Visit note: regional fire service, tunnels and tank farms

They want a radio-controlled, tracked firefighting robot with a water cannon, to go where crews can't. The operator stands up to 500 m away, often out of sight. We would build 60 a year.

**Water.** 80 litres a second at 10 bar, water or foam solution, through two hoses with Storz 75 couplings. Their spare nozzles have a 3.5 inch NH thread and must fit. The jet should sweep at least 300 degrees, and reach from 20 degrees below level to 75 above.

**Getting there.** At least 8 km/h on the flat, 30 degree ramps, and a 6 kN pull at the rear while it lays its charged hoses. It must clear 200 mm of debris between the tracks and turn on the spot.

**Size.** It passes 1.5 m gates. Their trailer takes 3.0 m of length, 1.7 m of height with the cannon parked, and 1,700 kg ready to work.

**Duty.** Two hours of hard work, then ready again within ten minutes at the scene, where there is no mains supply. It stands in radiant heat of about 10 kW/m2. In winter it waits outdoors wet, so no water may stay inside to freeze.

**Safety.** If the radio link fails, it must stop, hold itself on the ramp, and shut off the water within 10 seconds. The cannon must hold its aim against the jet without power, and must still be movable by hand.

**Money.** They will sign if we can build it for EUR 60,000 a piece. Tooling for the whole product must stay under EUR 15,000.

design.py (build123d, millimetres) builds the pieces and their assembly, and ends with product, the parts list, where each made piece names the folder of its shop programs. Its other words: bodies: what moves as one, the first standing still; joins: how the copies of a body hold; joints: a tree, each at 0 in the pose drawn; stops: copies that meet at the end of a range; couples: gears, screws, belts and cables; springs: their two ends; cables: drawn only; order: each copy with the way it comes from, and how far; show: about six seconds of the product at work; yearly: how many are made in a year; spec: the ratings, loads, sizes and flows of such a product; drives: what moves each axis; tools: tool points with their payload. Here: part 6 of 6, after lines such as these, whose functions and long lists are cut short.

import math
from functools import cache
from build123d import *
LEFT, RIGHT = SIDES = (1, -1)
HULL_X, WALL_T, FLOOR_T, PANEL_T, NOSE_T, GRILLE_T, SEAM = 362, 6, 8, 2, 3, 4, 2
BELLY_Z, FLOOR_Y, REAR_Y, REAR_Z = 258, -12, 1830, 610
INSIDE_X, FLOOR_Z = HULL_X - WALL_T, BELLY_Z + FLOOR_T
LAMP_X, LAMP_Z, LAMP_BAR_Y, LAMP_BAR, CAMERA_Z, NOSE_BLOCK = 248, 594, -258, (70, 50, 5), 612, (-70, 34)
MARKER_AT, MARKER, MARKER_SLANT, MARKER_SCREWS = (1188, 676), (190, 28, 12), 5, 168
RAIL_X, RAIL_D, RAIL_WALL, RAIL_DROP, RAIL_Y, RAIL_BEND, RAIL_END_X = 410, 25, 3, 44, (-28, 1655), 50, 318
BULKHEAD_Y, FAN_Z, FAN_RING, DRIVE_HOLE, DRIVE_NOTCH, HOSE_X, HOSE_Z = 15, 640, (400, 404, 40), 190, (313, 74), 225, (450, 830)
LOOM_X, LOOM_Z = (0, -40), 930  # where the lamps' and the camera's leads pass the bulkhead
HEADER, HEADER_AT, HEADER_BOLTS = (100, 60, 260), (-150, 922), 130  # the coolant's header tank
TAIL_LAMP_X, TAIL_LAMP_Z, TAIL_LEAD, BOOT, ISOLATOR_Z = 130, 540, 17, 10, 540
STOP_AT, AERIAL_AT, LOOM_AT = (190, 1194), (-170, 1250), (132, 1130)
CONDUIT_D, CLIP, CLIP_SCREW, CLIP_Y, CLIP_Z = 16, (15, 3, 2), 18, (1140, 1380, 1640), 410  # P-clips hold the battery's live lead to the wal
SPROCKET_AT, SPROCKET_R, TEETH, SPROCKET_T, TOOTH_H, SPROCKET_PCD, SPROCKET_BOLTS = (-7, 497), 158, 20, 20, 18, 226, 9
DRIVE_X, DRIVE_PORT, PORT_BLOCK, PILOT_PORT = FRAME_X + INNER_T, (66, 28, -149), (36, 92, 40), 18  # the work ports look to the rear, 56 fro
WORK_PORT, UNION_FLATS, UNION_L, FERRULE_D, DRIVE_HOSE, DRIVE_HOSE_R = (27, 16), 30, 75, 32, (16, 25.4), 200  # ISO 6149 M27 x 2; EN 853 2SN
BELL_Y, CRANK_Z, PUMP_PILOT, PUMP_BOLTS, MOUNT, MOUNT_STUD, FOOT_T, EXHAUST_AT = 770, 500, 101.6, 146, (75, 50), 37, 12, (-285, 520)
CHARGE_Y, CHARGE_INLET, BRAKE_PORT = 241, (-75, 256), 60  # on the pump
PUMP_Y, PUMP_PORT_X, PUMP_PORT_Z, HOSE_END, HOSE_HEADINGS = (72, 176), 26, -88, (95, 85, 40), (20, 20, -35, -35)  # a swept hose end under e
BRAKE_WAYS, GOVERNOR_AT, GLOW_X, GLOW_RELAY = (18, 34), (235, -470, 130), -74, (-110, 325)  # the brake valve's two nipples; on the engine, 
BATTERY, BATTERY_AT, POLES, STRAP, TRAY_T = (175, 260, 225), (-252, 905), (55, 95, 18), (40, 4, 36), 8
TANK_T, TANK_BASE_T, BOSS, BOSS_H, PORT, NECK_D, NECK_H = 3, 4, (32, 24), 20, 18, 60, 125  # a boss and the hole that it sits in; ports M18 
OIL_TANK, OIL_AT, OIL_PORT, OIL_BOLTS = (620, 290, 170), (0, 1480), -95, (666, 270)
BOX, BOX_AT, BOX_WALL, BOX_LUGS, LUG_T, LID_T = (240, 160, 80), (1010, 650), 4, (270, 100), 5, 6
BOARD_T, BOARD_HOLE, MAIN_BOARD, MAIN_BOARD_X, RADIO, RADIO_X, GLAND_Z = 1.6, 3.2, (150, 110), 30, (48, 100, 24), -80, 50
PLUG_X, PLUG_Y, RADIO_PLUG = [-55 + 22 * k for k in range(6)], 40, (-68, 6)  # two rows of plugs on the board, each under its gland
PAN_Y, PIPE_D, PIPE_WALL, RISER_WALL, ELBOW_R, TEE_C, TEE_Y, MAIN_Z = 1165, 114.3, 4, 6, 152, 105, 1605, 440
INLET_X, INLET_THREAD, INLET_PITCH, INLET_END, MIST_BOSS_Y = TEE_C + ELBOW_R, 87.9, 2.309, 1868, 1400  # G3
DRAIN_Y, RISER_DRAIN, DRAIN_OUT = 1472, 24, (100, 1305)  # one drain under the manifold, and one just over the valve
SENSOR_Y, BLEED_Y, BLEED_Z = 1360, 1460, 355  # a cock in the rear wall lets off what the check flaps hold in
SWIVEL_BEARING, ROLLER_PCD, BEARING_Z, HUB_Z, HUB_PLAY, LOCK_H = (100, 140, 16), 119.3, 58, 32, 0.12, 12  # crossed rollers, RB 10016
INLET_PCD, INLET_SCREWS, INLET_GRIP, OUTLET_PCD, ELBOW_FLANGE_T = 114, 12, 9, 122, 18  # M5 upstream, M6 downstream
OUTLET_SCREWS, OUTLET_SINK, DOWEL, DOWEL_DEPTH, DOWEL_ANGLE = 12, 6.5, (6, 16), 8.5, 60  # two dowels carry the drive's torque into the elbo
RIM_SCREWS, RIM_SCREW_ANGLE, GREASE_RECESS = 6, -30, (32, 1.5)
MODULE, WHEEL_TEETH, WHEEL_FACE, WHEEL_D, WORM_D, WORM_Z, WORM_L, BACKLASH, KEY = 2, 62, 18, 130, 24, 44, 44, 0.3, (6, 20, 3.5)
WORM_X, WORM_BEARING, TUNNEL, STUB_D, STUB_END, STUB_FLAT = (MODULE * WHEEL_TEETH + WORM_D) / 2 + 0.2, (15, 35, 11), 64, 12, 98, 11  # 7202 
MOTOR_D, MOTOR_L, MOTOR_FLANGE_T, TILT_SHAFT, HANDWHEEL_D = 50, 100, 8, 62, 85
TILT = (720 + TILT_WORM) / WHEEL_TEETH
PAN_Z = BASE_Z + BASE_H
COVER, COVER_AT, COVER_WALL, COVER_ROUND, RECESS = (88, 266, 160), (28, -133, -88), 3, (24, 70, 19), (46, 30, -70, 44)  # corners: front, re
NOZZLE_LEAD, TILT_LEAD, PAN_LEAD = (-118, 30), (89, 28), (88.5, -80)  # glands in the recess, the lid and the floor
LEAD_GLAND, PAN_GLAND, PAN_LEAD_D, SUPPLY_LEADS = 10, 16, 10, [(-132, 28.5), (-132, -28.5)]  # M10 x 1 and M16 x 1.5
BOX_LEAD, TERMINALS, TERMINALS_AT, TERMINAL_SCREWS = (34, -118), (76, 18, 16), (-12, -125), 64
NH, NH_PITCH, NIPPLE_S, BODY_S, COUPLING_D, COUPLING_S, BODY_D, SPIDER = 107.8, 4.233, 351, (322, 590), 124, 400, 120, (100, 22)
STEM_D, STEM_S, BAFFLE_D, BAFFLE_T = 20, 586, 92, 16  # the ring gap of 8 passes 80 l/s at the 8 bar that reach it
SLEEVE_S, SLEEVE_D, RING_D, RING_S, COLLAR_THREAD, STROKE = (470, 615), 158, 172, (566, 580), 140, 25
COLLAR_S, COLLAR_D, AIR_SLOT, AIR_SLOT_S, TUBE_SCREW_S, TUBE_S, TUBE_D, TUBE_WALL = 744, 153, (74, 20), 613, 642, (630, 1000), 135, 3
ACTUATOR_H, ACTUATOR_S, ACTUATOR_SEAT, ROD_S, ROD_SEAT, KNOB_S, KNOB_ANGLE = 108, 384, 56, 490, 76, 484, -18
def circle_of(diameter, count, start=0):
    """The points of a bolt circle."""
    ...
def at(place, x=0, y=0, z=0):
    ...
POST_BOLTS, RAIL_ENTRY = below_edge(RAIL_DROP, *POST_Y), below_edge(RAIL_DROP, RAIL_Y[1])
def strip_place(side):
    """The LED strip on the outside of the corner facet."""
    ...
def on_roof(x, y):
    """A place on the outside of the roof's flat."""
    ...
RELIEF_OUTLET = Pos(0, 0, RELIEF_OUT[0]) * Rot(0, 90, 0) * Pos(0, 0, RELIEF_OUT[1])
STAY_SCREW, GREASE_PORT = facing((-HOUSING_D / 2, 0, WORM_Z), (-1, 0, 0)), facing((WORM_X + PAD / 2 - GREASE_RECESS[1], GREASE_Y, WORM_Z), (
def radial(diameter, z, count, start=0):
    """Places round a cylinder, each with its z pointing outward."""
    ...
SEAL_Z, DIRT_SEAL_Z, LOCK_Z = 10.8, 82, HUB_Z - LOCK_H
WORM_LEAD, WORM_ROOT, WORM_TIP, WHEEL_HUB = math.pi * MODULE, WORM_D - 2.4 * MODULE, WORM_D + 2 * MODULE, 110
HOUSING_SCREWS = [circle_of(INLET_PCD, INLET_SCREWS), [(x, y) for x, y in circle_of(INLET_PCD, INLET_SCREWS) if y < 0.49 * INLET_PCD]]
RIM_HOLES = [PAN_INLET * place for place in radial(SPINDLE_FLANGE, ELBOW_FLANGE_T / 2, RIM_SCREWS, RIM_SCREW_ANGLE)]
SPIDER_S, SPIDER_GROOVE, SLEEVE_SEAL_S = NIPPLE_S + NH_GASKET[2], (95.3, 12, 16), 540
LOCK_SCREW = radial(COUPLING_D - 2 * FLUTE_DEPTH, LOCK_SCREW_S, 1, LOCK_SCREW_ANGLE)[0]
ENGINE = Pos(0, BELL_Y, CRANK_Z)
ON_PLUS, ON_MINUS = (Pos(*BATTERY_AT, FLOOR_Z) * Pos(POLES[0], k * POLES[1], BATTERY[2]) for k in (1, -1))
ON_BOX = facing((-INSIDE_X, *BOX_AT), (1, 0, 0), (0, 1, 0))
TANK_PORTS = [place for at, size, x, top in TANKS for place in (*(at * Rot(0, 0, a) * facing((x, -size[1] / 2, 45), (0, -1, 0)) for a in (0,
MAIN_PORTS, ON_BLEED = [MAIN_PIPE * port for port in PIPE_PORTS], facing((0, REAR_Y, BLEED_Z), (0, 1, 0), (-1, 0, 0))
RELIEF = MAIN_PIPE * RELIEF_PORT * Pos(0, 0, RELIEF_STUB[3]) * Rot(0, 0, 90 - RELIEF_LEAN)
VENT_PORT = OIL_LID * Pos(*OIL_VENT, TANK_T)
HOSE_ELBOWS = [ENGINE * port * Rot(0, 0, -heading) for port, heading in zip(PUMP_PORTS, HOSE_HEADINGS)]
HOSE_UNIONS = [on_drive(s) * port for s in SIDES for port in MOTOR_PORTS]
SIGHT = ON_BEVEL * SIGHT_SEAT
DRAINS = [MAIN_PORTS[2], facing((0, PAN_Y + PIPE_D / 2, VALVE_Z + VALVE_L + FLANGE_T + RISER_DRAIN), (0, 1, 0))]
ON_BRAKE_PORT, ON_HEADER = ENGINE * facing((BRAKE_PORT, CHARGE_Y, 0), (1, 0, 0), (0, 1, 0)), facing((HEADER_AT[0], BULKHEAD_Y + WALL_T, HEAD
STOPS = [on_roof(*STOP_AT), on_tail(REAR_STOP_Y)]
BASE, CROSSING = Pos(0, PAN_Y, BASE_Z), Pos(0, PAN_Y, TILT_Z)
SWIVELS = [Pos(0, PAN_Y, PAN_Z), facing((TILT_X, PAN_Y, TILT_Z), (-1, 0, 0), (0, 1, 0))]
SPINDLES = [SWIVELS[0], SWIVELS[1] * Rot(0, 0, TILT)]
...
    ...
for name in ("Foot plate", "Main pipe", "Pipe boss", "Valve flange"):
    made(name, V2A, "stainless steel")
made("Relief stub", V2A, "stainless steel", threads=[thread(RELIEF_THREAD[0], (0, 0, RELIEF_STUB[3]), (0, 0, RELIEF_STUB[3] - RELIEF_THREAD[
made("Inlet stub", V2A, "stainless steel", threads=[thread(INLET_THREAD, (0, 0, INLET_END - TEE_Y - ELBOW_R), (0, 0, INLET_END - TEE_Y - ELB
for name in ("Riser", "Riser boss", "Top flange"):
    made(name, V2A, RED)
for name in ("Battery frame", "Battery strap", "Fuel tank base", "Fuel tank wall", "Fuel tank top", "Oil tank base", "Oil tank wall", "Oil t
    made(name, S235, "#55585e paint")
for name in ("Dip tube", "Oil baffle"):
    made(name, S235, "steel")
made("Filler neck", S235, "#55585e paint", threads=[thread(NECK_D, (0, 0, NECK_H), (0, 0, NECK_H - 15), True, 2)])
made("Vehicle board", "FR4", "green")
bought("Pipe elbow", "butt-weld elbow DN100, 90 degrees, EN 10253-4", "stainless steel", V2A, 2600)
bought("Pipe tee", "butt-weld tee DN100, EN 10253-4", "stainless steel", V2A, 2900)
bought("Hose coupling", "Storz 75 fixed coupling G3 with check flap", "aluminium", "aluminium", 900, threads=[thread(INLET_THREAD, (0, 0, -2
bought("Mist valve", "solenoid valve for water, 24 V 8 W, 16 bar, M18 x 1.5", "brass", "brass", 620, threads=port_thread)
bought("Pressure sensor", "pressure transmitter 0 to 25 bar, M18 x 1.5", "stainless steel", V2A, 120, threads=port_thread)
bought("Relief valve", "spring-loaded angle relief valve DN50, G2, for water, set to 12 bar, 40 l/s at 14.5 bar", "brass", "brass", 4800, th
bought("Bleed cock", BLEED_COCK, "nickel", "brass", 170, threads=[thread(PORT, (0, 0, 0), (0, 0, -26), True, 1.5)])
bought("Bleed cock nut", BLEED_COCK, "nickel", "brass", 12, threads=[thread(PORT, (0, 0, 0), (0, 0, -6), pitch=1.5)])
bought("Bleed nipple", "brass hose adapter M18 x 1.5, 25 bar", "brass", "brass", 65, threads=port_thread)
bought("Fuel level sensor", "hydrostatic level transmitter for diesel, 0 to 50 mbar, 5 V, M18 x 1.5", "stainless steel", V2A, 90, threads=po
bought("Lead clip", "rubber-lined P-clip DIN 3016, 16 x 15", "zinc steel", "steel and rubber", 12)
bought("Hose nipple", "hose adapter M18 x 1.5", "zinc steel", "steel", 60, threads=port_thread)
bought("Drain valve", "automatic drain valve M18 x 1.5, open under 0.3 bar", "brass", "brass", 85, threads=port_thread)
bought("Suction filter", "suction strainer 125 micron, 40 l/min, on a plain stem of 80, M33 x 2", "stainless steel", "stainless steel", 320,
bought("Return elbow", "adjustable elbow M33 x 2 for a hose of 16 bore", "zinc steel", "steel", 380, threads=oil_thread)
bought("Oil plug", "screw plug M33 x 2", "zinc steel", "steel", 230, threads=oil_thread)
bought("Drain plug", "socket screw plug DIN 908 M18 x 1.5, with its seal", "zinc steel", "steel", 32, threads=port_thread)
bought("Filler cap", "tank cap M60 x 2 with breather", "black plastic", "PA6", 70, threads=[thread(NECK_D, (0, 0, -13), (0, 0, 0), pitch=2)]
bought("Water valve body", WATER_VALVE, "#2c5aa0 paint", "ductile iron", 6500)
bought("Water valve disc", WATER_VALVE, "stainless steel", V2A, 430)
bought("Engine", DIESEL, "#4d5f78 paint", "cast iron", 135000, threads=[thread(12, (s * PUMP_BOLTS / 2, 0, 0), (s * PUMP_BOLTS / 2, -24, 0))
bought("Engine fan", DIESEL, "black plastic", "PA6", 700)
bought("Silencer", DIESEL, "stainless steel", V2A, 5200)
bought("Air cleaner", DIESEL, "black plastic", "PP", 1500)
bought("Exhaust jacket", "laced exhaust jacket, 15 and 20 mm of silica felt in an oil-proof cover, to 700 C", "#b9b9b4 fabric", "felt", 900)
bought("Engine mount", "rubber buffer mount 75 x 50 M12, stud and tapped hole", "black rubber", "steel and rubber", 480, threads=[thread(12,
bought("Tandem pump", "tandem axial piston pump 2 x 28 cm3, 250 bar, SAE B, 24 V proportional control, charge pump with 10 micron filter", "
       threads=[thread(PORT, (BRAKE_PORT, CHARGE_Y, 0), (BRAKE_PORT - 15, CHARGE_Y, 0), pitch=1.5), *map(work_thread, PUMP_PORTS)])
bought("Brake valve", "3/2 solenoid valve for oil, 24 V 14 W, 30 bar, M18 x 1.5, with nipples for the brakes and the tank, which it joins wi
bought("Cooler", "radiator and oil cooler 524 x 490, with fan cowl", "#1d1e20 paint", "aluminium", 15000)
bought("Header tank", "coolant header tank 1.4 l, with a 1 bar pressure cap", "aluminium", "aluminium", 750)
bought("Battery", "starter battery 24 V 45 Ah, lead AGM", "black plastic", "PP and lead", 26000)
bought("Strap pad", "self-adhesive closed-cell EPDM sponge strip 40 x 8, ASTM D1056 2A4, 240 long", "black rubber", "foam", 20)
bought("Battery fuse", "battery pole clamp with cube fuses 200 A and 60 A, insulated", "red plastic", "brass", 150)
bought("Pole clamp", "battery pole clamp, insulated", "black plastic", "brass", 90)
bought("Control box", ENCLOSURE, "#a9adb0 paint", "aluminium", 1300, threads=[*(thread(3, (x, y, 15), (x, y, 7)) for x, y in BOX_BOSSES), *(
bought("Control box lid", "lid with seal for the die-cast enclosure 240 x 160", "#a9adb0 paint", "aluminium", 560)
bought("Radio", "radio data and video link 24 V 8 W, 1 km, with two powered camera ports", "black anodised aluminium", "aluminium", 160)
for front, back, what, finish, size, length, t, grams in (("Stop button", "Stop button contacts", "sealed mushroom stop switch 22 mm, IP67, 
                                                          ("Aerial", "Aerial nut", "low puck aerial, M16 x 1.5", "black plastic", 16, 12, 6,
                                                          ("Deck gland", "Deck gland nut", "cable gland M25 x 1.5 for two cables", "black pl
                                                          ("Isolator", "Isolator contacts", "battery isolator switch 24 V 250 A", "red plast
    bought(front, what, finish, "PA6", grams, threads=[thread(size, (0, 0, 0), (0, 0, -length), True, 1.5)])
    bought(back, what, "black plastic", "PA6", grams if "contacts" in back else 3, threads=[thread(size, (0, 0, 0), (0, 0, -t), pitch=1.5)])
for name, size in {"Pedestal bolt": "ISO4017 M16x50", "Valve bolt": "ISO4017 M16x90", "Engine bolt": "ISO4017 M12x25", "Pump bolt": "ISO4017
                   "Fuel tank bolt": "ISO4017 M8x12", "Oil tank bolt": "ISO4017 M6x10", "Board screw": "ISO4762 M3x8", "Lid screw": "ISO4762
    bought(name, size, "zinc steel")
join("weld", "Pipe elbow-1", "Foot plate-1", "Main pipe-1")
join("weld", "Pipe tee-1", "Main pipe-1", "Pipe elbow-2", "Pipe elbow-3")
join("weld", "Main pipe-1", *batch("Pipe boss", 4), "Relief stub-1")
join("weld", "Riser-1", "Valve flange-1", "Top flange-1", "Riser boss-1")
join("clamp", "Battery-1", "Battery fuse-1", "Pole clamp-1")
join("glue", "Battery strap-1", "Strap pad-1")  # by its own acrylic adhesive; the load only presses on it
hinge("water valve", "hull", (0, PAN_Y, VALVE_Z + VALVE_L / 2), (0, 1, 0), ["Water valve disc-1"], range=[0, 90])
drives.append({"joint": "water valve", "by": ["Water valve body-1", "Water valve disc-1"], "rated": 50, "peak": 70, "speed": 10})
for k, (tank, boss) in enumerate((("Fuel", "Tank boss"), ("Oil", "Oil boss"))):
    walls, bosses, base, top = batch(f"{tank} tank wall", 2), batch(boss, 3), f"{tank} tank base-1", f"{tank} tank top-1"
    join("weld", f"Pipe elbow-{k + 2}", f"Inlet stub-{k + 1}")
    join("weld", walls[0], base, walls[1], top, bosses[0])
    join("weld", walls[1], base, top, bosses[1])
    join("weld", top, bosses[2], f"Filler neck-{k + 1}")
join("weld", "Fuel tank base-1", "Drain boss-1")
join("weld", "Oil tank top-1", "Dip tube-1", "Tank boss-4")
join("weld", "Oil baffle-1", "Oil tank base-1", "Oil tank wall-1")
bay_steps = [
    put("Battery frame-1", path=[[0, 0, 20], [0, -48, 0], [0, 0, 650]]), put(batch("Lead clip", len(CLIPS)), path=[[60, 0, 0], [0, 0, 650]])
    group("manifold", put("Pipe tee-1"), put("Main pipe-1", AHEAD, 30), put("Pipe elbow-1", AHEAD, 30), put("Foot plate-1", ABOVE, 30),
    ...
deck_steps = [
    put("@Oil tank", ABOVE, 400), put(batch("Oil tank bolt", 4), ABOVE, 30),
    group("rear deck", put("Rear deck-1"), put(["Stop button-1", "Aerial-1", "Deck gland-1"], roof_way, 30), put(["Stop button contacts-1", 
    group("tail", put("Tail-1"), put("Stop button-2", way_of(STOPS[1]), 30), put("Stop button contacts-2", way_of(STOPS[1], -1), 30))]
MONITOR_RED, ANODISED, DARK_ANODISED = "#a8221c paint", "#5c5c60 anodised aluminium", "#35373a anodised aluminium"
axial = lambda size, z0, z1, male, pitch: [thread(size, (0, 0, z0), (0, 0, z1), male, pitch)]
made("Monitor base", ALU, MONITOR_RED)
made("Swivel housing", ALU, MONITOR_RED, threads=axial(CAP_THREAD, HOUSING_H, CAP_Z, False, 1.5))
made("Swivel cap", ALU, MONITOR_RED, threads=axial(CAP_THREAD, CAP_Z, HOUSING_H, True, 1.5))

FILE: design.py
made("Spindle", "stainless steel 303", MONITOR_RED, threads=axial(SWIVEL_BEARING[0], LOCK_Z - 1, HUB_Z - 1.75, True, 2))
made("Lock ring", C45, "zinc steel", threads=axial(SWIVEL_BEARING[0], 0, LOCK_H, False, 2))
made("Worm", "alloy steel 42CrMo4", "blackened steel")
made("Spur gear", C45, "blackened steel")
for name in ("Open worm cap", "Blind worm cap", "Gear plate"):
    made(name, ALU, MONITOR_RED)
for name in ("Pan elbow", "Discharge elbow"):
    made(name, "aluminium A356", MONITOR_RED)
made("Gear guard", "PA12", "#2b2d30 plastic")
made("Monitor cover", "PA12", "#2b2d30 paint")
made("Pan box", "PA12", "#85888e plastic")
made("Pan box front", "aluminium 5052-H32", "#85888e paint")
made("Board lid", V2A, "stainless steel")
made("Monitor board", "FR4", "green")
made("Nozzle nipple", ALU, MONITOR_RED, threads=axial(NH, BODY_S[0] + 7, NIPPLE_S - 5, True, NH_PITCH))
made("Nozzle body", ALU, DARK_ANODISED, threads=axial(NH, BODY_S[0], NIPPLE_S - 5, False, NH_PITCH))
made("Pattern sleeve", ALU, DARK_ANODISED, threads=axial(COLLAR_THREAD, RING_S[1] + 4, RING_S[1] + 16, True, 2))
made("Foam collar", ALU, ANODISED, threads=axial(COLLAR_THREAD, RING_S[1], RING_S[1] + 16, False, 2))
made("Foam tube", ALU, ANODISED)
made("Baffle", ALU, DARK_ANODISED)
made("Spider", ALU, DARK_ANODISED)
made("Baffle stem", V2A, "stainless steel")
bought("Flange gasket", "full-face gasket 4 inch class 150, 2.5 mm, drawn squeezed to 2", "black rubber", "rubber EPDM", 80)
bought("Nozzle gasket", "hose coupling gasket 3.5 inch NH, NFPA 1963, 6.35 mm, drawn squeezed to 5.5", "black rubber", "rubber EPDM", 24)
for name, size in (("Spider seal", "95x3"), ("Sleeve seal", "115x3")):
    bought(name, f"ORING {size}", material="rubber EPDM")
# The swivels are filled with a mineral lithium-complex EP 2 grease, so all their rings are of NBR, which bears that, water and foam.
for name, size in (("Joint seal", "97x3"), ("Pressure seal", "92x3"), ("Dirt seal", "104x2.5"), ("Tunnel seal", "35x1.5")):
    bought(name, f"ORING {size}", material="rubber NBR")
bought("Worm shim", "shim ring 25 x 35 x 0.5, steel, DIN 988", "steel", "steel", 1.8)
bought("Rim screw", "ISO7380 M6x8", "blackened steel")
bought("Shaft seal", "rotary shaft seal 12 x 22 x 4", "black rubber", "rubber NBR", 2)
bought("Lid seal", "closed-cell silicone foam cord 3 mm, joined to a ring", "grey rubber", "foam", 1)
bought("Grease nipple", "stainless grease nipple M6, straight, with a cone head", "stainless steel", "stainless steel", 3, threads=axial(6, 0, -5.5, True, None))
bought("Worm wheel", "throated worm wheel, module 2, 62 teeth, one start, CuSn12Ni, supplied with bore 100 and keyway", "bronze", "phosphor bronze", 830)
for name, grams, small in (("inner", 400, 14), ("outer", 430, 31)):
    bought(f"Swivel bearing {name} ring", "crossed roller bearing 100 x 140 x 16, split outer ring, 48.6 kN", "ground steel", "bearing steel", grams)
    bought(f"Worm bearing {name} ring", "angular contact ball bearing 7202 B, 15 x 35 x 11", "ground steel", "bearing steel", small)
bought("Wheel key", "parallel key DIN 6885 A 6 x 6 x 20", "steel", "steel C45", 5)
for name, rpm, torque, shaft, grams in (("Pan", 110, 4, "tang", 23), ("Tilt", 70, 6, "long", 70)):
    what = f"planetary gear motor 50 mm, 24 V 3 A, {rpm} rpm, {torque} N m, battery-free multi-turn absolute encoder on CAN, IP67, {shaft} shaft"
    bought(f"{name} motor", what, "#2b2d30 paint", "steel and zinc", 950)
    bought(f"{name} motor shaft", what, "steel", "steel C45", grams)
ACTUATOR = "electric linear actuator 24 V 15 W, 800 N, 6 mm/s, stroke 25, self-locking, IP67"
bought("Sleeve actuator", ACTUATOR, "#2b2d30 paint", "aluminium", 620)
bought("Sleeve actuator rod", ACTUATOR, "#2b2d30 paint", "stainless steel", 130)
bought("Hand wheel", "lobed hand wheel 85 mm, bore 12, tapped M5", "black plastic", "PA6 with a brass hub", 110, threads=[thread(5, (14.5, 0, 8), (STUB_D / 2, 0, 8))])
bought("Sleeve knob", "ball knob 30 mm with an M8 stud", "black plastic", "bakelite", 30, threads=axial(8, 0, -9, True, None))
bought("Pressure gauge", "pressure gauge 40 mm, 0 to 16 bar, M10 x 1", "stainless steel", "stainless steel", 70, threads=axial(10, 0, -9, True, 1))
bought("Terminal block", "sealed terminal block, 14 poles, 16 A, with keyed plugs", "grey plastic", "PA6", 35, threads=[thread(3, (k * TERMINAL_SCREWS / 2, 0, 0), (k * TERMINAL_SCREWS / 2, 0, 9)) for k in (1, -1)])
bought("Lead gland", "miniature cable gland M10 x 1, IP68", "nickel", "brass", 8, threads=axial(LEAD_GLAND, 0, -COVER_WALL - 4, True, 1))
bought("Lead gland nut", "miniature cable gland M10 x 1, IP68", "nickel", "brass", 1.3, threads=axial(LEAD_GLAND, 0, -3.5, False, 1))
bought("Pan gland", "cable gland M16 x 1.5 for 7 to 10.5 mm, IP68", "black plastic", "PA6", 5, threads=axial(PAN_GLAND, 0, -COVER_WALL - 5, True, 1.5))
bought("Pan gland nut", "cable gland M16 x 1.5 for 7 to 10.5 mm, IP68", "black plastic", "PA6", 1, threads=axial(PAN_GLAND, 0, -4, False, 1.5))
bought("Jog switch", "four-way jog switch 12 mm, IP67", "black plastic", "PA6", 10, threads=axial(12, 0, -10, True, 1))
bought("Jog switch contacts", "four-way jog switch 12 mm, IP67", "black plastic", "PA6", 15, threads=axial(12, 0, -8, False, 1))
for name, size in {"Monitor bolt": "ISO4017 M16x65", "Monitor washer": "ISO7089 M16", "Monitor nut": "ISO4032 M16", "Housing screw": "ISO4762 M5x20", "Spindle screw": "ISO4762 M6x20", "Spindle dowel": "ISO2338 6x16",
                   "Worm cap screw": "ISO4762 M4x14", "Motor screw": "ISO4762 M4x16", "Set screw": "ISO4026 M5x8",
                   "Guard screw": "ISO4762 M4x35", "Pan box screw": "ISO7380 M5x10", "Monitor cover screw": "ISO4762 M5x16", "Monitor board screw": "TAPPING 2.9x9.5", "Stem bolt": "ISO4017 M10x35",
                   "Tube screw": "ISO7380 M5x12", "Actuator screw": "ISO4762 M5x16", "Rod screw": "ISO4762 M6x40", "Terminal screw": "ISO4762 M3x10", "Front screw": "TAPPING 2.9x9.5", "Coupling screw": "ISO4026 M6x8"}.items():
    bought(name, size, "stainless steel")


def spindle_set(k):
    return [f"Spindle-{k + 1}", *batch("Spindle screw", OUTLET_SCREWS, k), *batch("Spindle dowel", 2, k), f"Joint seal-{2 * k + 2}", f"Pressure seal-{k + 1}", f"Dirt seal-{k + 1}", f"Swivel bearing inner ring-{k + 1}",
            f"Lock ring-{k + 1}", f"Wheel key-{k + 1}", f"Worm wheel-{k + 1}"]


def housing_screws(k):
    return batch("Housing screw", INLET_SCREWS, k)[:len(HOUSING_SCREWS[k])]


def bearing(name, n):
    return [f"{name} bearing inner ring-{n}", f"{name} bearing outer ring-{n}"]


def swivel_steps(k, elbow):
    """The housing goes on; the spindle is built up on its elbow and goes in; the worm is wound in past the wheel."""
    n, down, up, along = k + 1, way_of(SWIVELS[k]), way_of(SWIVELS[k], -1), way_of(WORMS[k])
    return [put(f"Joint seal-{2 * k + 1}", down, 20), put(f"Swivel housing-{n}", down, 30), put(housing_screws(k), down, 100), put(f"Grease nipple-{n}", way_of(SWIVELS[k] * GREASE_PORT), 15),
            group(f"spindle {n}", *elbow, put(batch("Spindle dowel", 2, k), up, 15), put(f"Joint seal-{2 * k + 2}", up, 20), put(f"Spindle-{n}", up, 20), put(batch("Spindle screw", OUTLET_SCREWS, k), up, 100),
                  put(f"Dirt seal-{n}", up, 90), put(f"Swivel cap-{n}", up, 90),
                  put(bearing("Swivel", n), up, 80), put(f"Wheel key-{n}", Plane(SPINDLES[k]).x_dir, 12), put(f"Worm wheel-{n}", up, 70), put(f"Lock ring-{n}", up, 35), put(f"Pressure seal-{n}", up, 20)),
            put(f"@spindle {n}", down, 100), put(f"Worm-{n}", along, 135, lead=WORM_LEAD, at=list(WORMS[k].position)),
            put(bearing("Worm", 2 * k + 1), along, 55), put(bearing("Worm", 2 * k + 2), way_of(WORMS[k], -1), 20),
            put(f"Tunnel seal-{2 * k + 1}", along, 40), put(f"Tunnel seal-{2 * k + 2}", way_of(WORMS[k], -1), 10)]


join("weld", "Discharge elbow-1", "Nozzle nipple-1")  # tacked with its nozzle screwed home, so that the actuator stands on top; the coupling's set screw keeps it there
for n, host in enumerate(("Open worm cap-1", "Gear plate-1", "Gear guard-1"), 1):
    join("press", host, f"Shaft seal-{n}")
for k in range(2):
    join("press", f"Worm-{k + 1}", *batch("Worm bearing inner ring", 2, k))
    join("press", ("Pan elbow-1", "Discharge elbow-1")[k], *batch("Spindle dowel", 2, k))  # m6 in H7
hinge("pan", "hull", SWIVELS[0].position, (0, 0, 1), range=[-170, 170], copies=[
    *spindle_set(0), "Pan elbow-1", *batch("Rim screw", RIM_SCREWS), "Joint seal-3", "Swivel housing-2", *housing_screws(1), "Grease nipple-2", "Swivel cap-2", "Swivel bearing outer ring-2", *batch("Worm bearing outer ring", 2, 1),
    "Blind worm cap-1", "Worm shim-2", *each("Worm cap screw", *range(5, 13)), "Tilt motor-1", *batch("Motor screw", 4, 1), "Gear plate-1", "Gear guard-1", *batch("Guard screw", 2),
    *each("Tunnel seal", 3, 4), *each("Shaft seal", 2, 3), "Monitor cover-1", *each("Lead gland", 3, 4), *each("Lead gland nut", 3, 4), "Pan gland-2", "Pan gland nut-2", *batch("Monitor cover screw", 4),
    "Monitor board-1", "Lid seal-1", "Board lid-1", *batch("Monitor board screw", 2)])
# The encoders count without power, so the controller knows both angles after the hand wheels have been turned.
# Straight ahead the barrel would meet the engine cover at -21 degrees: within 50 degrees of that way the controller stops it at -20, and within 25 at -17, so that the jet clears the bonnet and the aiming camera.
hinge("tilt", "pan", CROSSING.position, (-1, 0, 0), range=[round(-30 - TILT, 1), round(90 - TILT, 1)], copies=[
    *spindle_set(1), "Discharge elbow-1", "Pressure gauge-1", "Nozzle nipple-1", "Nozzle gasket-1", "Nozzle body-1", "Coupling screw-1", "Spider-1", "Spider seal-1", "Baffle stem-1", "Baffle-1", *batch("Stem bolt", 2), "Sleeve seal-1",
    "Sleeve actuator-1", *batch("Actuator screw", 2)])
bodies["sleeve"] = ["Pattern sleeve-1", "Sleeve knob-1", "Foam collar-1", "Foam tube-1", *batch("Tube screw", 6), "Sleeve actuator rod-1", "Rod screw-1"]
joints.append({"name": "sleeve", "type": "slide", "on": "tilt", "moves": "sleeve", "at": list((BARREL * Pos(0, 0, SLEEVE_SEAL_S)).position), "axis": list(-BARREL_WAY), "range": [0, STROKE]})
stops += [{"joint": "sleeve", "at": end, "between": ["Sleeve actuator rod-1", "Sleeve actuator-1"]} for end in (0, STROKE)]
hinge("pan worm", "hull", WORMS[0].position, (0, 1, 0), ["Worm-1", *batch("Worm bearing inner ring", 2), "Pan motor shaft-1", "Hand wheel-1", "Set screw-3"])
hinge("tilt worm", "pan", WORMS[1].position, (0, 0, 1), ["Worm-2", *batch("Worm bearing inner ring", 2, 1), "Spur gear-1", "Set screw-1"])
hinge("tilt motor", "pan", MOTORS[1].position, (0, 0, 1), ["Tilt motor shaft-1", "Spur gear-2", "Set screw-2", "Hand wheel-2", "Set screw-4"])
couples += [{"follows": "pan worm", "drive": "pan", "ratio": -WHEEL_TEETH, "between": ["Worm-1", "Worm wheel-1"]},
            {"follows": "tilt worm", "drive": "tilt", "ratio": WHEEL_TEETH, "between": ["Worm-2", "Worm wheel-2"]},
            {"follows": "tilt motor", "drive": "tilt worm", "ratio": -1, "between": ["Spur gear-2", "Spur gear-1"]}]
# Rated at 3 A and peak at the bridges' limit of 5 A, through 62:1 at 42%. There is no brake, but the worms and the sleeve's screw lock themselves
drives += [{"joint": name.lower(), "by": [f"{name} motor-1", f"{name} motor shaft-1"], "rated": rated, "peak": peak, "speed": speed, "brake": True} for name, rated, peak, speed in (("Pan", 100, 165, 10.6), ("Tilt", 150, 250, 6.8))]
drives.append({"joint": "sleeve", "by": ["Sleeve actuator-1", "Sleeve actuator rod-1"], "rated": 800, "peak": 1000, "speed": 6, "brake": True})

# The monitor is built and pressure-tested on the bench. Each worm's far end is closed first; its end play is then measured, and the shim is picked.
bench_steps = [
    put("Monitor base-1"), *swivel_steps(0, [put("Pan elbow-1"), *(put(f"Rim screw-{k + 1}", way_of(PAN_ELBOW * p), 15) for k, p in enumerate(RIM_HOLES))]),
    put(["Pan motor-1", "Pan motor shaft-1"], AHEAD, 30), put(batch("Motor screw", 4), AHEAD, 25),
    put("Worm shim-1", BEHIND, 45), put("Open worm cap-1", BEHIND, 45), put("Shaft seal-1", BEHIND, 40), put(batch("Worm cap screw", 4), BEHIND, 20), put("Hand wheel-1", BEHIND, 30), put("Set screw-3", (-1, 0, 0), 15),
    group("pan box", put("Pan box-1"), put("Terminal block-1", BEHIND, 80), put(batch("Terminal screw", 2), BELOW, 15),
          put(batch("Lead gland", 2), (1, 0, 0), 15), put("Pan gland-1", ABOVE, 15), put(batch("Lead gland nut", 2), (-1, 0, 0), 10), put("Pan gland nut-1", BELOW, 10)),
    put("@pan box", AHEAD, 170), put(batch("Pan box screw", 2), (1, 0, 0), 20), put("Pan box screw-3", (-1, 0, 0), 20),
    group("pan box front", put("Pan box front-1"), put("Jog switch-1", AHEAD, 20), put("Jog switch contacts-1", BEHIND, 20)), put("@pan box front", AHEAD, 40), put(batch("Front screw", 2), AHEAD, 15),
    *swivel_steps(1, [put("Discharge elbow-1"), put("Nozzle nipple-1", BARREL_WAY, 20)]),
    group("tilt drive", put("Gear plate-1"), put(["Tilt motor-1", "Tilt motor shaft-1"], BELOW, 80), put(batch("Motor screw", 4, 1), BELOW, 25)),
    put("@tilt drive", ABOVE, 150), put(batch("Worm cap screw", 4, 2), ABOVE, 20), put("Worm shim-2", BELOW, 10), put("Blind worm cap-1", BELOW, 20), put(batch("Worm cap screw", 4, 1), BELOW, 20),
    put("Shaft seal-2", ABOVE, 35), put("Spur gear-1", ABOVE, 30), put("Spur gear-2", ABOVE, 60), put("Set screw-1", (-1, 0, 0), 15), put("Set screw-2", (1, 0, 0), 15),
    put("Gear guard-1", ABOVE, 60), put(batch("Guard screw", 2), ABOVE, 45), put("Shaft seal-3", ABOVE, 35), put("Hand wheel-2", ABOVE, 30), put("Set screw-4", (1, 0, 0), 15),
    group("board lid", put("Board lid-1"), put("Lead gland-4", BEHIND, 15), put("Lead gland nut-4", AHEAD, 10)),
    group("monitor cover", put("Monitor cover-1"), put("Lead gland-3", (-1, 0, 0), 15), put("Pan gland-2", BELOW, 15), put("Lead gland nut-3", path=[[10, 0, 0], [0, 80, 0]]), put("Pan gland nut-2", path=[[0, 0, 8], [-1, 0, 0], [0, 0, 30], [5, 0, 0], [0, 60, 0], [-100, 0, 0]]),
          put("Monitor board-1", path=[[0, 80, 0], [-90, 0, 0]]), put("Lid seal-1", path=[[0, 10, 0], [-90, 0, 0]]), put("@board lid", path=[[0, 15, 0], [-90, 0, 0]]), put(batch("Monitor board screw", 2), BEHIND, 15)),
    put("@monitor cover", (1, 0, 0), 100), put(batch("Monitor cover screw", 2), AHEAD, 90), put(batch("Monitor cover screw", 2, 1), BEHIND, 90), put("Pressure gauge-1", BARREL_UP, 20),
    group("nozzle", put("Nozzle body-1"), group("stem", put("Spider-1"), put("Spider seal-1", BARREL_WAY, 15), put("Baffle stem-1", BARREL_WAY, 20), put("Stem bolt-1", -BARREL_WAY, 40)), put("@stem", -BARREL_WAY, 280),
          put("Baffle-1", BARREL_WAY, 30), put("Stem bolt-2", BARREL_WAY, 40), put("Nozzle gasket-1", -BARREL_WAY, 50), put("Sleeve seal-1", BARREL_WAY, 80), put("Pattern sleeve-1", BARREL_WAY, 150),
          put("Sleeve knob-1", way_of(BARREL * radial(SLEEVE_D, KNOB_S, 1, KNOB_ANGLE)[0]), 20), put(["Sleeve actuator-1", "Sleeve actuator rod-1"], BARREL_UP, 40), put([*batch("Actuator screw", 2), "Rod screw-1"], BARREL_UP, 60),
          put("Foam collar-1", BARREL_WAY, 50), put("Foam tube-1", BARREL_WAY, 130), *(put(f"Tube screw-{k + 1}", way_of(BARREL * p), 20) for k, p in enumerate(radial(COLLAR_D, TUBE_SCREW_S, 6)))),
    put("@nozzle", BARREL_WAY, 50), put("Coupling screw-1", way_of(BARREL * LOCK_SCREW), 15)]
# Nuts and bolts come in from the side; the front ones pass the terminal block's screws, the roof's slope and the deck gland.
spokes = [(round(x), round(y)) for x, y in circle_of(120, 8, 22.5)]
nut_ways, bolt_ways = [*spokes[:5], (-45, -45), *spokes[6:]], [*spokes[:5], (-75, 0), (75, 0), (40, -45)]
monitor_steps = [
    group("monitor", *bench_steps), put("Flange gasket-1", ABOVE, 20), put("@monitor", ABOVE, 60),
    *(put(f"Monitor {name}-{k}", path=[[0, 0, lift], [*way, 0]])
      for name, first, lift, ways in (("washer", 1, 4.5, nut_ways), ("nut", 1, 1.5, nut_ways), ("washer", 9, -10, bolt_ways), ("bolt", 1, -66, bolt_ways)) for k, way in enumerate(ways, first))]


def cable(d, finish, *corners, body="hull", radius=None):
    """A cable or hose through these corners, each rounded, to four diameters if no radius is given; a body's name among them passes it on to that body."""
    points = []
    for corner in corners:
        body = corner if isinstance(corner, str) else body
        points += [] if isinstance(corner, str) else [(body, Vector(corner))]
    runs = [b - a for (_, a), (_, b) in zip(points, points[1:])]
    through = [(*points[0], runs[0])]
    for k, ((on, p), a, b) in enumerate(zip(points[1:], runs, runs[1:])):
        room = min(a.length * (0.48 if k else 0.95), b.length * (0.48 if k < len(runs) - 2 else 0.95))
        turn = math.tan(math.radians(a.get_angle(b) / 2))
        reach = radius * turn if radius else min(max(4 * d * turn, d), room)
        through += [(on, p - a.normalized() * reach, a), (on, p + b.normalized() * reach, b)]
    return {"d": d, "finish": finish, "through": [waypoint(*stop) for stop in (*through, (*points[-1], runs[-1]))]}


def waypoint(body, point, way):
    return [body, [round(v, 1) for v in point], [round(v, 3) for v in way.normalized()]]


def coiled(before, spine, radius, turns, after):
    """A coiled lead round a spine, between the straight ends of one cable."""
    line, (first, last), side = Edge.make_spline([Vector(p) for p in spine]), (before["through"][-1][0], after["through"][0][0]), Vector(1, 0, 0)
    coil = []
    for k in range(4 * turns + 1):
        share = k / (4 * turns)
        along = line % share
        side = (side - along * side.dot(along)).normalized()
        out = side.rotate(Axis((0, 0, 0), along), 90 * k)
        coil.append(waypoint(first if share < 0.5 else last, line @ share + out * radius, along.cross(out) * 2 * math.pi * radius + along * line.length / turns))
    return {**before, "through": before["through"] + coil + after["through"]}


def from_plug(k, side, d, finish, lift, *corners):
    """From a plug on the vehicle board, out through its gland."""
    x = MAIN_BOARD_X + PLUG_X[k]
    return cable(d, finish, at(ON_BOX, x, side * PLUG_Y, 26), at(ON_BOX, x, side * PLUG_Y, GLAND_Z), at(ON_BOX, x, side * (BOX[1] / 2 + lift), GLAND_Z), *corners)


def from_radio(u, *corners):
    """A camera's lead, from its port on the radio; the two share a gland with a two-hole insert."""
    return cable(4, LEAD, *(at(ON_BOX, RADIO_X + u, y, z) for y, z in ((-RADIO[1] / 2, 32), (-60, 40), (-70, GLAND_Z), (-125 - 2 * u, GLAND_Z))), *corners)


def on_monitor(x, y, z):
    return at(CROSSING, x, y, z)


HOSE, LEAD, LIVE, LIGHT = "black rubber", "#1c1c1e rubber", "red rubber", "#c9c9c4 rubber"
BOX_X, CLIP_X = GLAND_Z - INSIDE_X, CONDUIT_D / 2 + CLIP[1] - INSIDE_X
PILOT_X, PILOT_Y = DRIVE_X + DRIVE_PORT[2] - PORT_BLOCK[2] / 2, SPROCKET_AT[0] + DRIVE_PORT[0] - PORT_BLOCK[0] / 2
BRAKE_Z, LEAK_Z, BRAKE_TEE = SPROCKET_AT[1] + PILOT_PORT, SPROCKET_AT[1] - PILOT_PORT, (112, 100, 356)
# Each drive hose: the straight from its elbow, its corners between the sump and the stools, and the straight to its union
DRIVE_ROUTES = [(43, [(100, 631, 344), (178, 449, 435)], 64), (35, [(61, 633, 326), (157, 474, 376), (204, 401, 406)], 82),
                (50, [(-89, 737, 318), (-141, 490, 360), (-217, 384, 402)], 78), (57, [(-123, 757, 338), (-119, 496, 405), (-193, 366, 466)], 79)]
BOOT_X, BOOT_Z = HULL_X + PANEL_T - BOOT, TAIL_LAMP_Z - TAIL_LEAD
# The small hoses and the cables are drawn without their crimped ends, tees, lugs and ties
hoses = [
    # closed circuits, 78 l/min at 6.5 m/s: the front pump feeds the left motor, the rear pump the right one, whose hoses cross over ahead of the exhaust
    *(cable(DRIVE_HOSE[1], HOSE, *(at(elbow, HOSE_END[1] + x, 0, HOSE_END[0]) for x in (0, first)), *corners, *(at(union, z=UNION_L + z) for z in (last, 0)), radius=DRIVE_HOSE_R)
      for elbow, union, (first, corners, last) in zip(HOSE_ELBOWS, HOSE_UNIONS, DRIVE_ROUTES)),
    # charge pressure from the brake valve frees both brakes; without current their oil runs back through it to the tank
    cable(10, HOSE, *(at(ON_BRAKE_PORT, 0, y, BRAKE_WAYS[0]) for y in (-BRAKE_WAYS[1], -222)), (108, 700, 276), (112, 520, 276), (112, 450, 356), BRAKE_TEE),
    *(cable(10, HOSE, BRAKE_TEE, (s * 165, *BRAKE_TEE[1:]), (s * 200, PILOT_Y + 12, BRAKE_Z), (s * PILOT_X, PILOT_Y, BRAKE_Z)) for s in SIDES),
    cable(10, HOSE, *(at(ON_BRAKE_PORT, 0, y, BRAKE_WAYS[0]) for y in (BRAKE_WAYS[1], 215)), (150, 1150, 715), (150, 1270, 780), *(at(VENT_PORT, z=BOSS_H + z) for z in (75, 27))),
    # suction, 25 bore; case oil, 16 bore, through the cooler and back to the tank
    cable(35, HOSE, at(TANK_PORTS[3], z=BOSS_H + 28), (OIL_PORT, 1200, 557), (CHARGE_INLET[0], 1085, CRANK_Z), at(ENGINE, *CHARGE_INLET)),
    cable(25, HOSE, (30, 825, 576), (30, 825, 690), (175, 738, 690), (300, 720, 640), (300, 560, 590), (280, 240, 610), (HOSE_X, 115, HOSE_Z[0]), (HOSE_X, BULKHEAD_Y, HOSE_Z[0])),
    cable(25, HOSE, (HOSE_X, BULKHEAD_Y, HOSE_Z[1]), (HOSE_X, 140, HOSE_Z[1]), (150, 260, 860), (100, 700, 840), (100, 1040, 810), (220, 1110, 740), (250, 1260, 733), at(TANK_PORTS[5], 0, -40, BOSS_H + 28)),
    # the motors' leak oil joins it at the cooler's inlet
    cable(12, HOSE, (PILOT_X, PILOT_Y, LEAK_Z), (256, PILOT_Y, LEAK_Z), (HOSE_X + 9, PILOT_Y, HOSE_Z[0] + 9)),
    cable(12, HOSE, (-PILOT_X, PILOT_Y, LEAK_Z), (-150, PILOT_Y, LEAK_Z), (-150, PILOT_Y, 380), (HOSE_X, PILOT_Y, 380), (HOSE_X, PILOT_Y, HOSE_Z[0] - 12)),
    # coolant, with the header tank's filling and venting hoses; fuel with its return
    cable(32, HOSE, (-HOSE_X, BULKHEAD_Y, HOSE_Z[1]), (-HOSE_X, 178, HOSE_Z[1]), (-90, 178, 770)),
    cable(32, HOSE, (-HOSE_X, BULKHEAD_Y, HOSE_Z[0]), (-HOSE_X, 140, HOSE_Z[0]), (-95, 140, 510)),
    cable(16, HOSE, at(ON_HEADER, 30, HEADER[1] / 2, 80), (-120, 101, 790), (-30, 101, 740), (-20, 101, 683)),
    cable(8, HOSE, at(ON_HEADER, -HEADER[0] / 2, -14, 40), (-HOSE_X - 10, 61, 936), (-HOSE_X, 61, HOSE_Z[1] + 16)),
    cable(10, HOSE, at(TANK_PORTS[0], z=BOSS_H + 27), (180, 700, 315), (190, 700, 520), (150, 600, 620), (150, 420, 620)),
    cable(7, HOSE, (74, 600, 835), (74, 600, 870), (260, 760, 870), at(TANK_PORTS[2], z=76), at(TANK_PORTS[2], z=BOSS_H + 27)),
    # the relief valve blows off through the floor; the bleed cock draws on the main pipe
    cable(63, HOSE, *(at(RELIEF * RELIEF_OUTLET, z=z) for z in (0, 125))),
    cable(10, HOSE, *(at(MAIN_PORTS[3], z=BOSS_H + z) for z in (27, 75)), (140, 1500, 372), (-30, 1660, 368), *(at(ON_BLEED, z=z) for z in (-90, -26))),
    # the riser's drain, down through the floor; mist valve to both rails
    cable(12, HOSE, at(DRAINS[1], z=BOSS_H + 31), (0, DRAIN_OUT[1] + 15, 708), (60, DRAIN_OUT[1], 640), (*DRAIN_OUT, 400), (*DRAIN_OUT, BELLY_Z)),
    *(cable(15, HOSE, at(MAIN_PORTS[0], z=BOSS_H + 79), (220 + 15 * s, MIST_BOSS_Y, MAIN_Z), (220 + 15 * s, 1490, 355 + 10 * s), (90 * s, 1700, 345 + 10 * s), (90 * s, 1700, 600), (200 * s, *RAIL_ENTRY[0]), (s * (RAIL_END_X - 24), *RAIL_ENTRY[0])) for s in SIDES)]
leads = [
    # both 25 mm2 leads lie in corrugated conduit; the one that is always live is clipped to the wall, clear of the pipes and the tank
    cable(CONDUIT_D, LIVE, at(ON_PLUS, -15, 28, 12), (-262, 1058, 528), (CLIP_X, 1085, CLIP_Z), (CLIP_X, 1705, CLIP_Z), (-320, 1705, 550), (-12, 1728, ISOLATOR_Z), (-12, 1780, ISOLATOR_Z), radius=3 * CONDUIT_D),
    cable(CONDUIT_D, LIVE, (12, 1780, ISOLATOR_Z), (12, 1720, ISOLATOR_Z), (12, 1700, 295), (-75, 1610, 295), (-85, 1500, 386), (-85, 1100, 386), (-135, 900, 410), (-145, 765, 410), (-210, 720, 480),
          (-225, 610, 520), (-175, 560, 520), radius=3 * CONDUIT_D),
    cable(11, LEAD, at(ON_MINUS, 0, 19, POLES[2]), at(ON_MINUS, 0, 19, 80), (-200, 740, 580), (-143, 735, 572)),
    cable(7, LIVE, at(ON_PLUS, 15, 28, 10), at(ON_PLUS, 50, 28, 10), (-140, 900, 540), (-178, 770, 610), (-178, 320, 620), (-150, 240, 620), (-150, 190, 620)),
    from_plug(0, 1, 8, LEAD, 75, (-270, 880, 850), (-150, 640, 885), (LOOM_X[0], 380, 915), (LOOM_X[0], 120, LOOM_Z), (LOOM_X[0], -110, LOOM_Z), at(ON_NOSE_BLOCK, 0, 4, 150), at(ON_NOSE_BLOCK, 0, 4, 13)),
    from_radio(2.1, (-310, 850, 530), (-270, 820, 800), (-160, 620, 870), (LOOM_X[1], 360, 910),
               (LOOM_X[1], 120, LOOM_Z), (LOOM_X[1], -140, LOOM_Z), (0, -288, 720), (0, -288, CAMERA_Z + 18)),
    from_radio(-2.1, (-318, 850, 540), (-278, 815, 800), (-190, 620, 880), (-198, 330, 968), *(at(LEAD_GLANDS[4], z=z) for z in (-57, 38)), at(SIGHT, 19, 0, 27)),
    *(cable(5, LEAD, at(ON_NOSE_BLOCK, u, -4, 13), at(ON_NOSE_BLOCK, u, -4, 75), (x, -250, 660), (x, -288, 670), (x, -288, z)) for u, x, z in ((24, LAMP_X, LAMP_Z + 24), (-24, -LAMP_X, LAMP_Z + 24))),
    *(cable(4, LEAD, at(ON_NOSE_BLOCK, 16 * s, 4, 13), at(ON_NOSE_BLOCK, 16 * s, 4, 130), at(strip_place(s), z=-50), at(strip_place(s), z=-BOOT)) for s in SIDES),

    from_plug(1, 1, 8, LEAD, 60, (-230, 960, 800), (-50, 760, 770), (-50, 680, 770)),
    # from the engine's plug to the speed actuator and the glow relay's coil; the glow plugs' supply from the starter's stud
    cable(4, LEAD, (-40, 680, 770), (-20, 705, 765), (160, 705, 765), (220, 610, 640), *(at(ENGINE, GOVERNOR_AT[0] - 15, GOVERNOR_AT[1] + y, GOVERNOR_AT[2]) for y in (200, 27))),
    cable(4, LEAD, (-58, 680, 774), (-62, 705, 785), *(at(ENGINE, GLOW_X, GLOW_RELAY[0] + y, GLOW_RELAY[1] - 10) for y in (45, 15))),
    cable(7, LIVE, (-165, 640, 546), (-215, 650, 590), (-165, 660, 810), at(ENGINE, GLOW_X - 13, GLOW_RELAY[0], GLOW_RELAY[1] - 15)),
    from_plug(2, 1, 8, LIVE, 45, (-240, 1000, 770), (-195, 760, 690), (-195, 600, 600), (-160, 600, 551)),
    from_plug(3, 1, 6, LEAD, 60, (-200, 1050, 800), (120, 1050, 780), (170, 1120, 745), at(on_roof(*STOP_AT), z=-85), at(on_roof(*STOP_AT), z=-46)),
    cable(6, LEAD, at(STOPS[0], 8, 0, -46), at(STOPS[0], 8, 0, -80), (150, 1300, 715), (100, 1640, 705), (30, 1690, 590), at(STOPS[1], z=-75), at(STOPS[1], z=-46)),
    *(from_plug(4 + k, 1, 6, LIGHT, 45 - 14 * k, (-200, 1065 + 14 * k, 770 - 14 * k), (125 + 10 * k, 1070 + 14 * k, 760 - 14 * k), at(on_roof(*LOOM_AT), 8 * k - 4, 0, -55), at(on_roof(*LOOM_AT), 8 * k - 4, 0, 150),
                (150, 1075, z - 10 * k), (146, PAN_Y + y, z), (62 + 12 * k, PAN_Y + y, z), *way, at(ON_TERMINALS, 24 - 8 * k, -4, 34), at(ON_TERMINALS, 24 - 8 * k, -4, 13))
      for k, (y, z, way) in enumerate((y, PAN_Z + WORM_Z + z, [(51, 1017, 1190), (31, 1015, 1216)] * (z < 0)) for y, z in SUPPLY_LEADS)),
    cable(4, LEAD, *(at(ON_BOX, x, RADIO_PLUG[1], z) for x, z in ((MAIN_BOARD_X + RADIO_PLUG[0], 22), (MAIN_BOARD_X + RADIO_PLUG[0], 58), (RADIO_X, 58), (RADIO_X, 15 + RADIO[2])))),
    cable(5, LEAD, at(ON_BOX, RADIO_X, RADIO[1] / 2, 32), at(ON_BOX, RADIO_X, 60, 40), at(ON_BOX, RADIO_X, 70, GLAND_Z), at(ON_BOX, RADIO_X, 135, GLAND_Z), (-280, 990, 815), (-220, 1150, 780), at(on_roof(*AERIAL_AT), z=-50), at(on_roof(*AERIAL_AT), z=-12)),
    from_plug(0, -1, 8, LEAD, 48, (-250, 930, 530), (-170, 862, 610), (-60, 862, 630), at(ENGINE, 0, 92, 135), at(ENGINE, 0, 92, 92)),
    *(cable(4, LEAD, at(ENGINE, s * 20, 92 + (y > 100) * 8, 84), at(ENGINE, s * 45, 92 + (y > 100) * 8, 84), at(ENGINE, s * 90, y, 100), at(ENGINE, s * 90, y, 72)) for s in SIDES for y in (72, 176)),
    cable(4, LEAD, at(ENGINE, 10, 106, 84), at(ENGINE, 20, 140, 84), at(ENGINE, 96, CHARGE_Y, 84), at(ENGINE, 96, CHARGE_Y, 18)),
    from_plug(1, -1, 6, LEAD, 36, (-245, 975, 540), (-200, 970, 660), (-58, 970, 660)),
    from_plug(2, -1, 5, LEAD, 36, (-335, 1100, 535), (-335, 1180, 560), (-320, *MARKER_AT), (-BOOT_X, *MARKER_AT)),
    cable(5, LEAD, (-BOOT_X, *MARKER_AT), (-320, MARKER_AT[0] + 12, MARKER_AT[1]), (-220, 1322, 660), (220, 1322, 660), (320, *MARKER_AT), (BOOT_X, *MARKER_AT)),
    from_plug(3, -1, 5, LEAD, 60, (BOX_X, 1290, 450), (-200, 1365, 365), (120, 1365, 365), (130, MIST_BOSS_Y, 380), (130, MIST_BOSS_Y, MAIN_Z - 23)),
    from_plug(4, -1, 5, LEAD, 48, (BOX_X + 10, 1290, 465), (-230, SENSOR_Y, MAIN_Z), at(MAIN_PORTS[1], z=BOSS_H + 57)),
    cable(4, LEAD, (-125, SENSOR_Y, MAIN_Z - 11), (-125, 1340, 372), (250, 1340, 372), (250, 1072, 372), *(at(TANK_PORTS[1], z=BOSS_H + 22) + Vector(0, 0, z) for z in (50, 11))),
    from_plug(5, -1, 5, LEAD, 36, (BOX_X - 12, 1280, 470), (-335, 1350, 450), (-335, 1645, 450), (-295, 1680, 518), (-275, 1765, 526), (-TAIL_LAMP_X - 12, 1780, BOOT_Z), (-TAIL_LAMP_X, REAR_Y - BOOT, BOOT_Z)),
    cable(5, LEAD, (-TAIL_LAMP_X, REAR_Y - BOOT, BOOT_Z), (12 - TAIL_LAMP_X, 1790, BOOT_Z), (0, 1790, 490), (TAIL_LAMP_X, 1790, BOOT_Z), (TAIL_LAMP_X, REAR_Y - BOOT, BOOT_Z)),
    cable(5, LEAD, at(MOTORS[0], 21, 0, MOTOR_L - 7), at(MOTORS[0], 42, 0, MOTOR_L - 7), (10, 1022, 1229), at(ON_TERMINALS, 0, -4, 36), at(ON_TERMINALS, 0, -4, 13)),
    cable(3, LEAD, at(ON_SWITCH, z=-28), at(ON_SWITCH, z=-37), (-10, 1022, 1214), at(ON_TERMINALS, -16, -4, 32), at(ON_TERMINALS, -16, -4, 13)),
    coiled(cable(PAN_LEAD_D, LEAD, at(ON_TERMINALS, 24, 4, 13), at(ON_TERMINALS, 24, 4, 30), at(PAN_GLANDS[0], z=-16), at(PAN_GLANDS[0], z=22)),
           [(8, 1056, 1290), (-32, 1072, 1304), (-44, 1076, 1326), (0, 1062, 1334), (58, 1066, 1328)], 14, 14,
           cable(PAN_LEAD_D, LEAD, at(PAN_GLANDS[1], z=22), at(PAN_GLANDS[1], z=-20), at(ON_MONITOR_BOARD, 10, -38, 15), body="pan")),
    cable(6, LEAD, at(MOTORS[1], 21, 0, MOTOR_L - 7), at(MOTORS[1], 55, 0, MOTOR_L - 7), on_monitor(88, 70, -10), on_monitor(TILT_LEAD[0], 30, TILT_LEAD[1]), at(LEAD_GLANDS[3], z=-10), at(ON_MONITOR_BOARD, -22, 38, 13), body="pan"),
    coiled(cable(4, LEAD, at(ON_MONITOR_BOARD, 15, 38, 13), at(LEAD_GLANDS[2], z=-17), at(LEAD_GLANDS[2], z=45), on_monitor(16, -124, 48), body="pan"),
           [on_monitor(10, -128, 66), on_monitor(0, -160, 140), at(BARREL, 0, 186, 250)], 11, 12,
           cable(4, LEAD, at(BARREL, 0, 182, 275), at(BARREL, 0, 156, 305), at(BARREL, 0, 146, 329), body="tilt"))]

MUZZLE = list(at(BARREL, z=TUBE_S[1]))
product = {
    "name": "Tracked firefighting robot",
    "yearly": 60,
    "pieces": pieces,
    "bodies": bodies,
    "joins": joins,  # all screws and ring threads also go in with medium thread locker, and all ports with sealant, which no join names
    "joints": joints,
    "stops": stops,
    "couples": couples,
    "springs": springs,
    "drives": drives,
    "tools": [{"on": "Foam tube-1", "at": MUZZLE, "payload_kg": 6}],
    # Supply. The 24 V 45 Ah battery feeds everything, through a 200 A fuse on the pole and the isolator (25 mm2).
    # The 40 A alternator charges it through a 60 A fuse of its own (10 mm2), ahead of the isolator: opening that stops the engine, and never parts the alternator from the battery.
    #   24 V, 25 A: from the starter's stud to the vehicle board (J3, 2 x 4 mm2), fused there by F1; the lead has a 40 A fusible link at the stud.
    #   24 V logic rail, 3 A: fuse F2, for the controller, the radio, the cameras and the stop loop.
    #   24 V drive rail, 20 A: through relay K1. Its coil lies in series with both stop buttons (J4) and a switch that the radio's stop, or a lost link, opens.
    #   5 V, 0.5 A: from a converter on each board, for the controller, the CAN bus, the encoders and the sensors; a resettable fuse guards what leaves the board.
    # Vehicle board: every output has a driver that switches both its leads and limits itself to 2.9 A, so a chafed lead works nothing and stops nothing else
    #   left and right track: pump solenoids 4 x 1.2 A and brake valve 0.6 A on the drive rail, cable J7; without current the pumps swash back, and the valve vents the brakes, which close
    #   engine: run solenoid 1 A, start relay 1 A, speed actuator 2 A (pulsed, closed round the speed sensor) and glow relay 0.3 A on the drive rail; speed, oil pressure and coolant sensors; cable J2
    #   the glow plugs take 25 A for 10 s from the starter's stud, through a 40 A fusible link and their relay (6 mm2)
    #   water valve 0.9 A on the drive rail, cable J8: without current its spring shuts it in 5 s; mist valve 0.35 A, cable J10; pressure and fuel level sensors: analogue inputs, cable J11
    #   headlamps and strips 2 x 1.1 A: cable J1 to the nose's terminal block; marker lamps 0.5 A: J9; tail lamps 0.9 A: J12
    #   radio 0.35 A: header J13 inside the box, and a coaxial lead to the aerial; cameras 2 x 0.13 A: a coaxial lead each, which also feeds it, from the radio's video ports
    #   monitor: drive rail 7 A, 11 A peak, through the 10 A fuse F3 (J5, 2 x 1.5 mm2), and CAN (J6), through the deck gland to the pan box's terminal block
    #   slope sensor, on the board itself: beyond a side lean of 5 degrees the water valve stays shut, and the tracks stop if the monitor is firing
    # Monitor board, fed by the coiled lead (J1, 8 x 0.75 + 7 x 0.14 mm2: three cores each for supply and return)
    #   pan motor 3 A, 5 A peak: bridge U4; it shares that lead with its encoder (CAN) and the jog switch
    #   Q1 parts the board from its supply above 34 V, so that a surge stays under the bridges' 40 V; their current limit is set from 3.3 V
    #   tilt motor 3 A, 5 A peak: bridge U5, and its encoder (CAN), cable J2; sleeve actuator 0.7 A: bridge U6, coiled lead J3
    "cables": hoses + leads,
    "spec": {
        "size": [2610, 1320, 1690],
        "grams": 1500000,
        "volts": 24,
        "flows": [{"of": "water", "bar": 10, "in": [INLET_X, INLET_END - 10, MAIN_Z], "out": list(at(BARREL, z=TUBE_S[1] - 10)), "open": {"water valve": 0}, "shut": {"water valve": 90}}],
        "loads": [{"on": "Nozzle body-1", "newtons": 3600, "way": list(-BARREL_WAY), "at": list(at(BARREL, z=STEM_S))},  # 80 l/s at 10 bar
                  *({"on": eye, "newtons": 3000, "way": list(BEHIND)} for eye in batch("Towing eye", 2)),
                  {"in": "Main pipe-1", "bar": 16},  # ahead of the water valve, with the relief valve wide open
                  *({"in": name, "bar": 12} for name in ("Riser-1", "Pan elbow-1", "Discharge elbow-1", "Nozzle body-1"))]},
    "order": [*frame_steps, *bay_steps, *nose_steps, *skin_steps, *track_steps, *deck_steps, *roof_steps, *monitor_steps],
    "show": [{"move": {"left sprocket": 360, "right sprocket": 360, "water valve": 90}, "seconds": 1.5},
             {"move": {"left sprocket": 450, "right sprocket": 270, "pan": 60, "tilt": 35}, "seconds": 1.3},
             {"move": {"water valve": 0, "sleeve": STROKE}, "light": True, "seconds": 0.7},
             {"move": {"pan": -60, "tilt": 60}, "seconds": 1.5},
             {"move": {"pan": 0, "tilt": 0, "sleeve": 0}, "seconds": 1}],
}
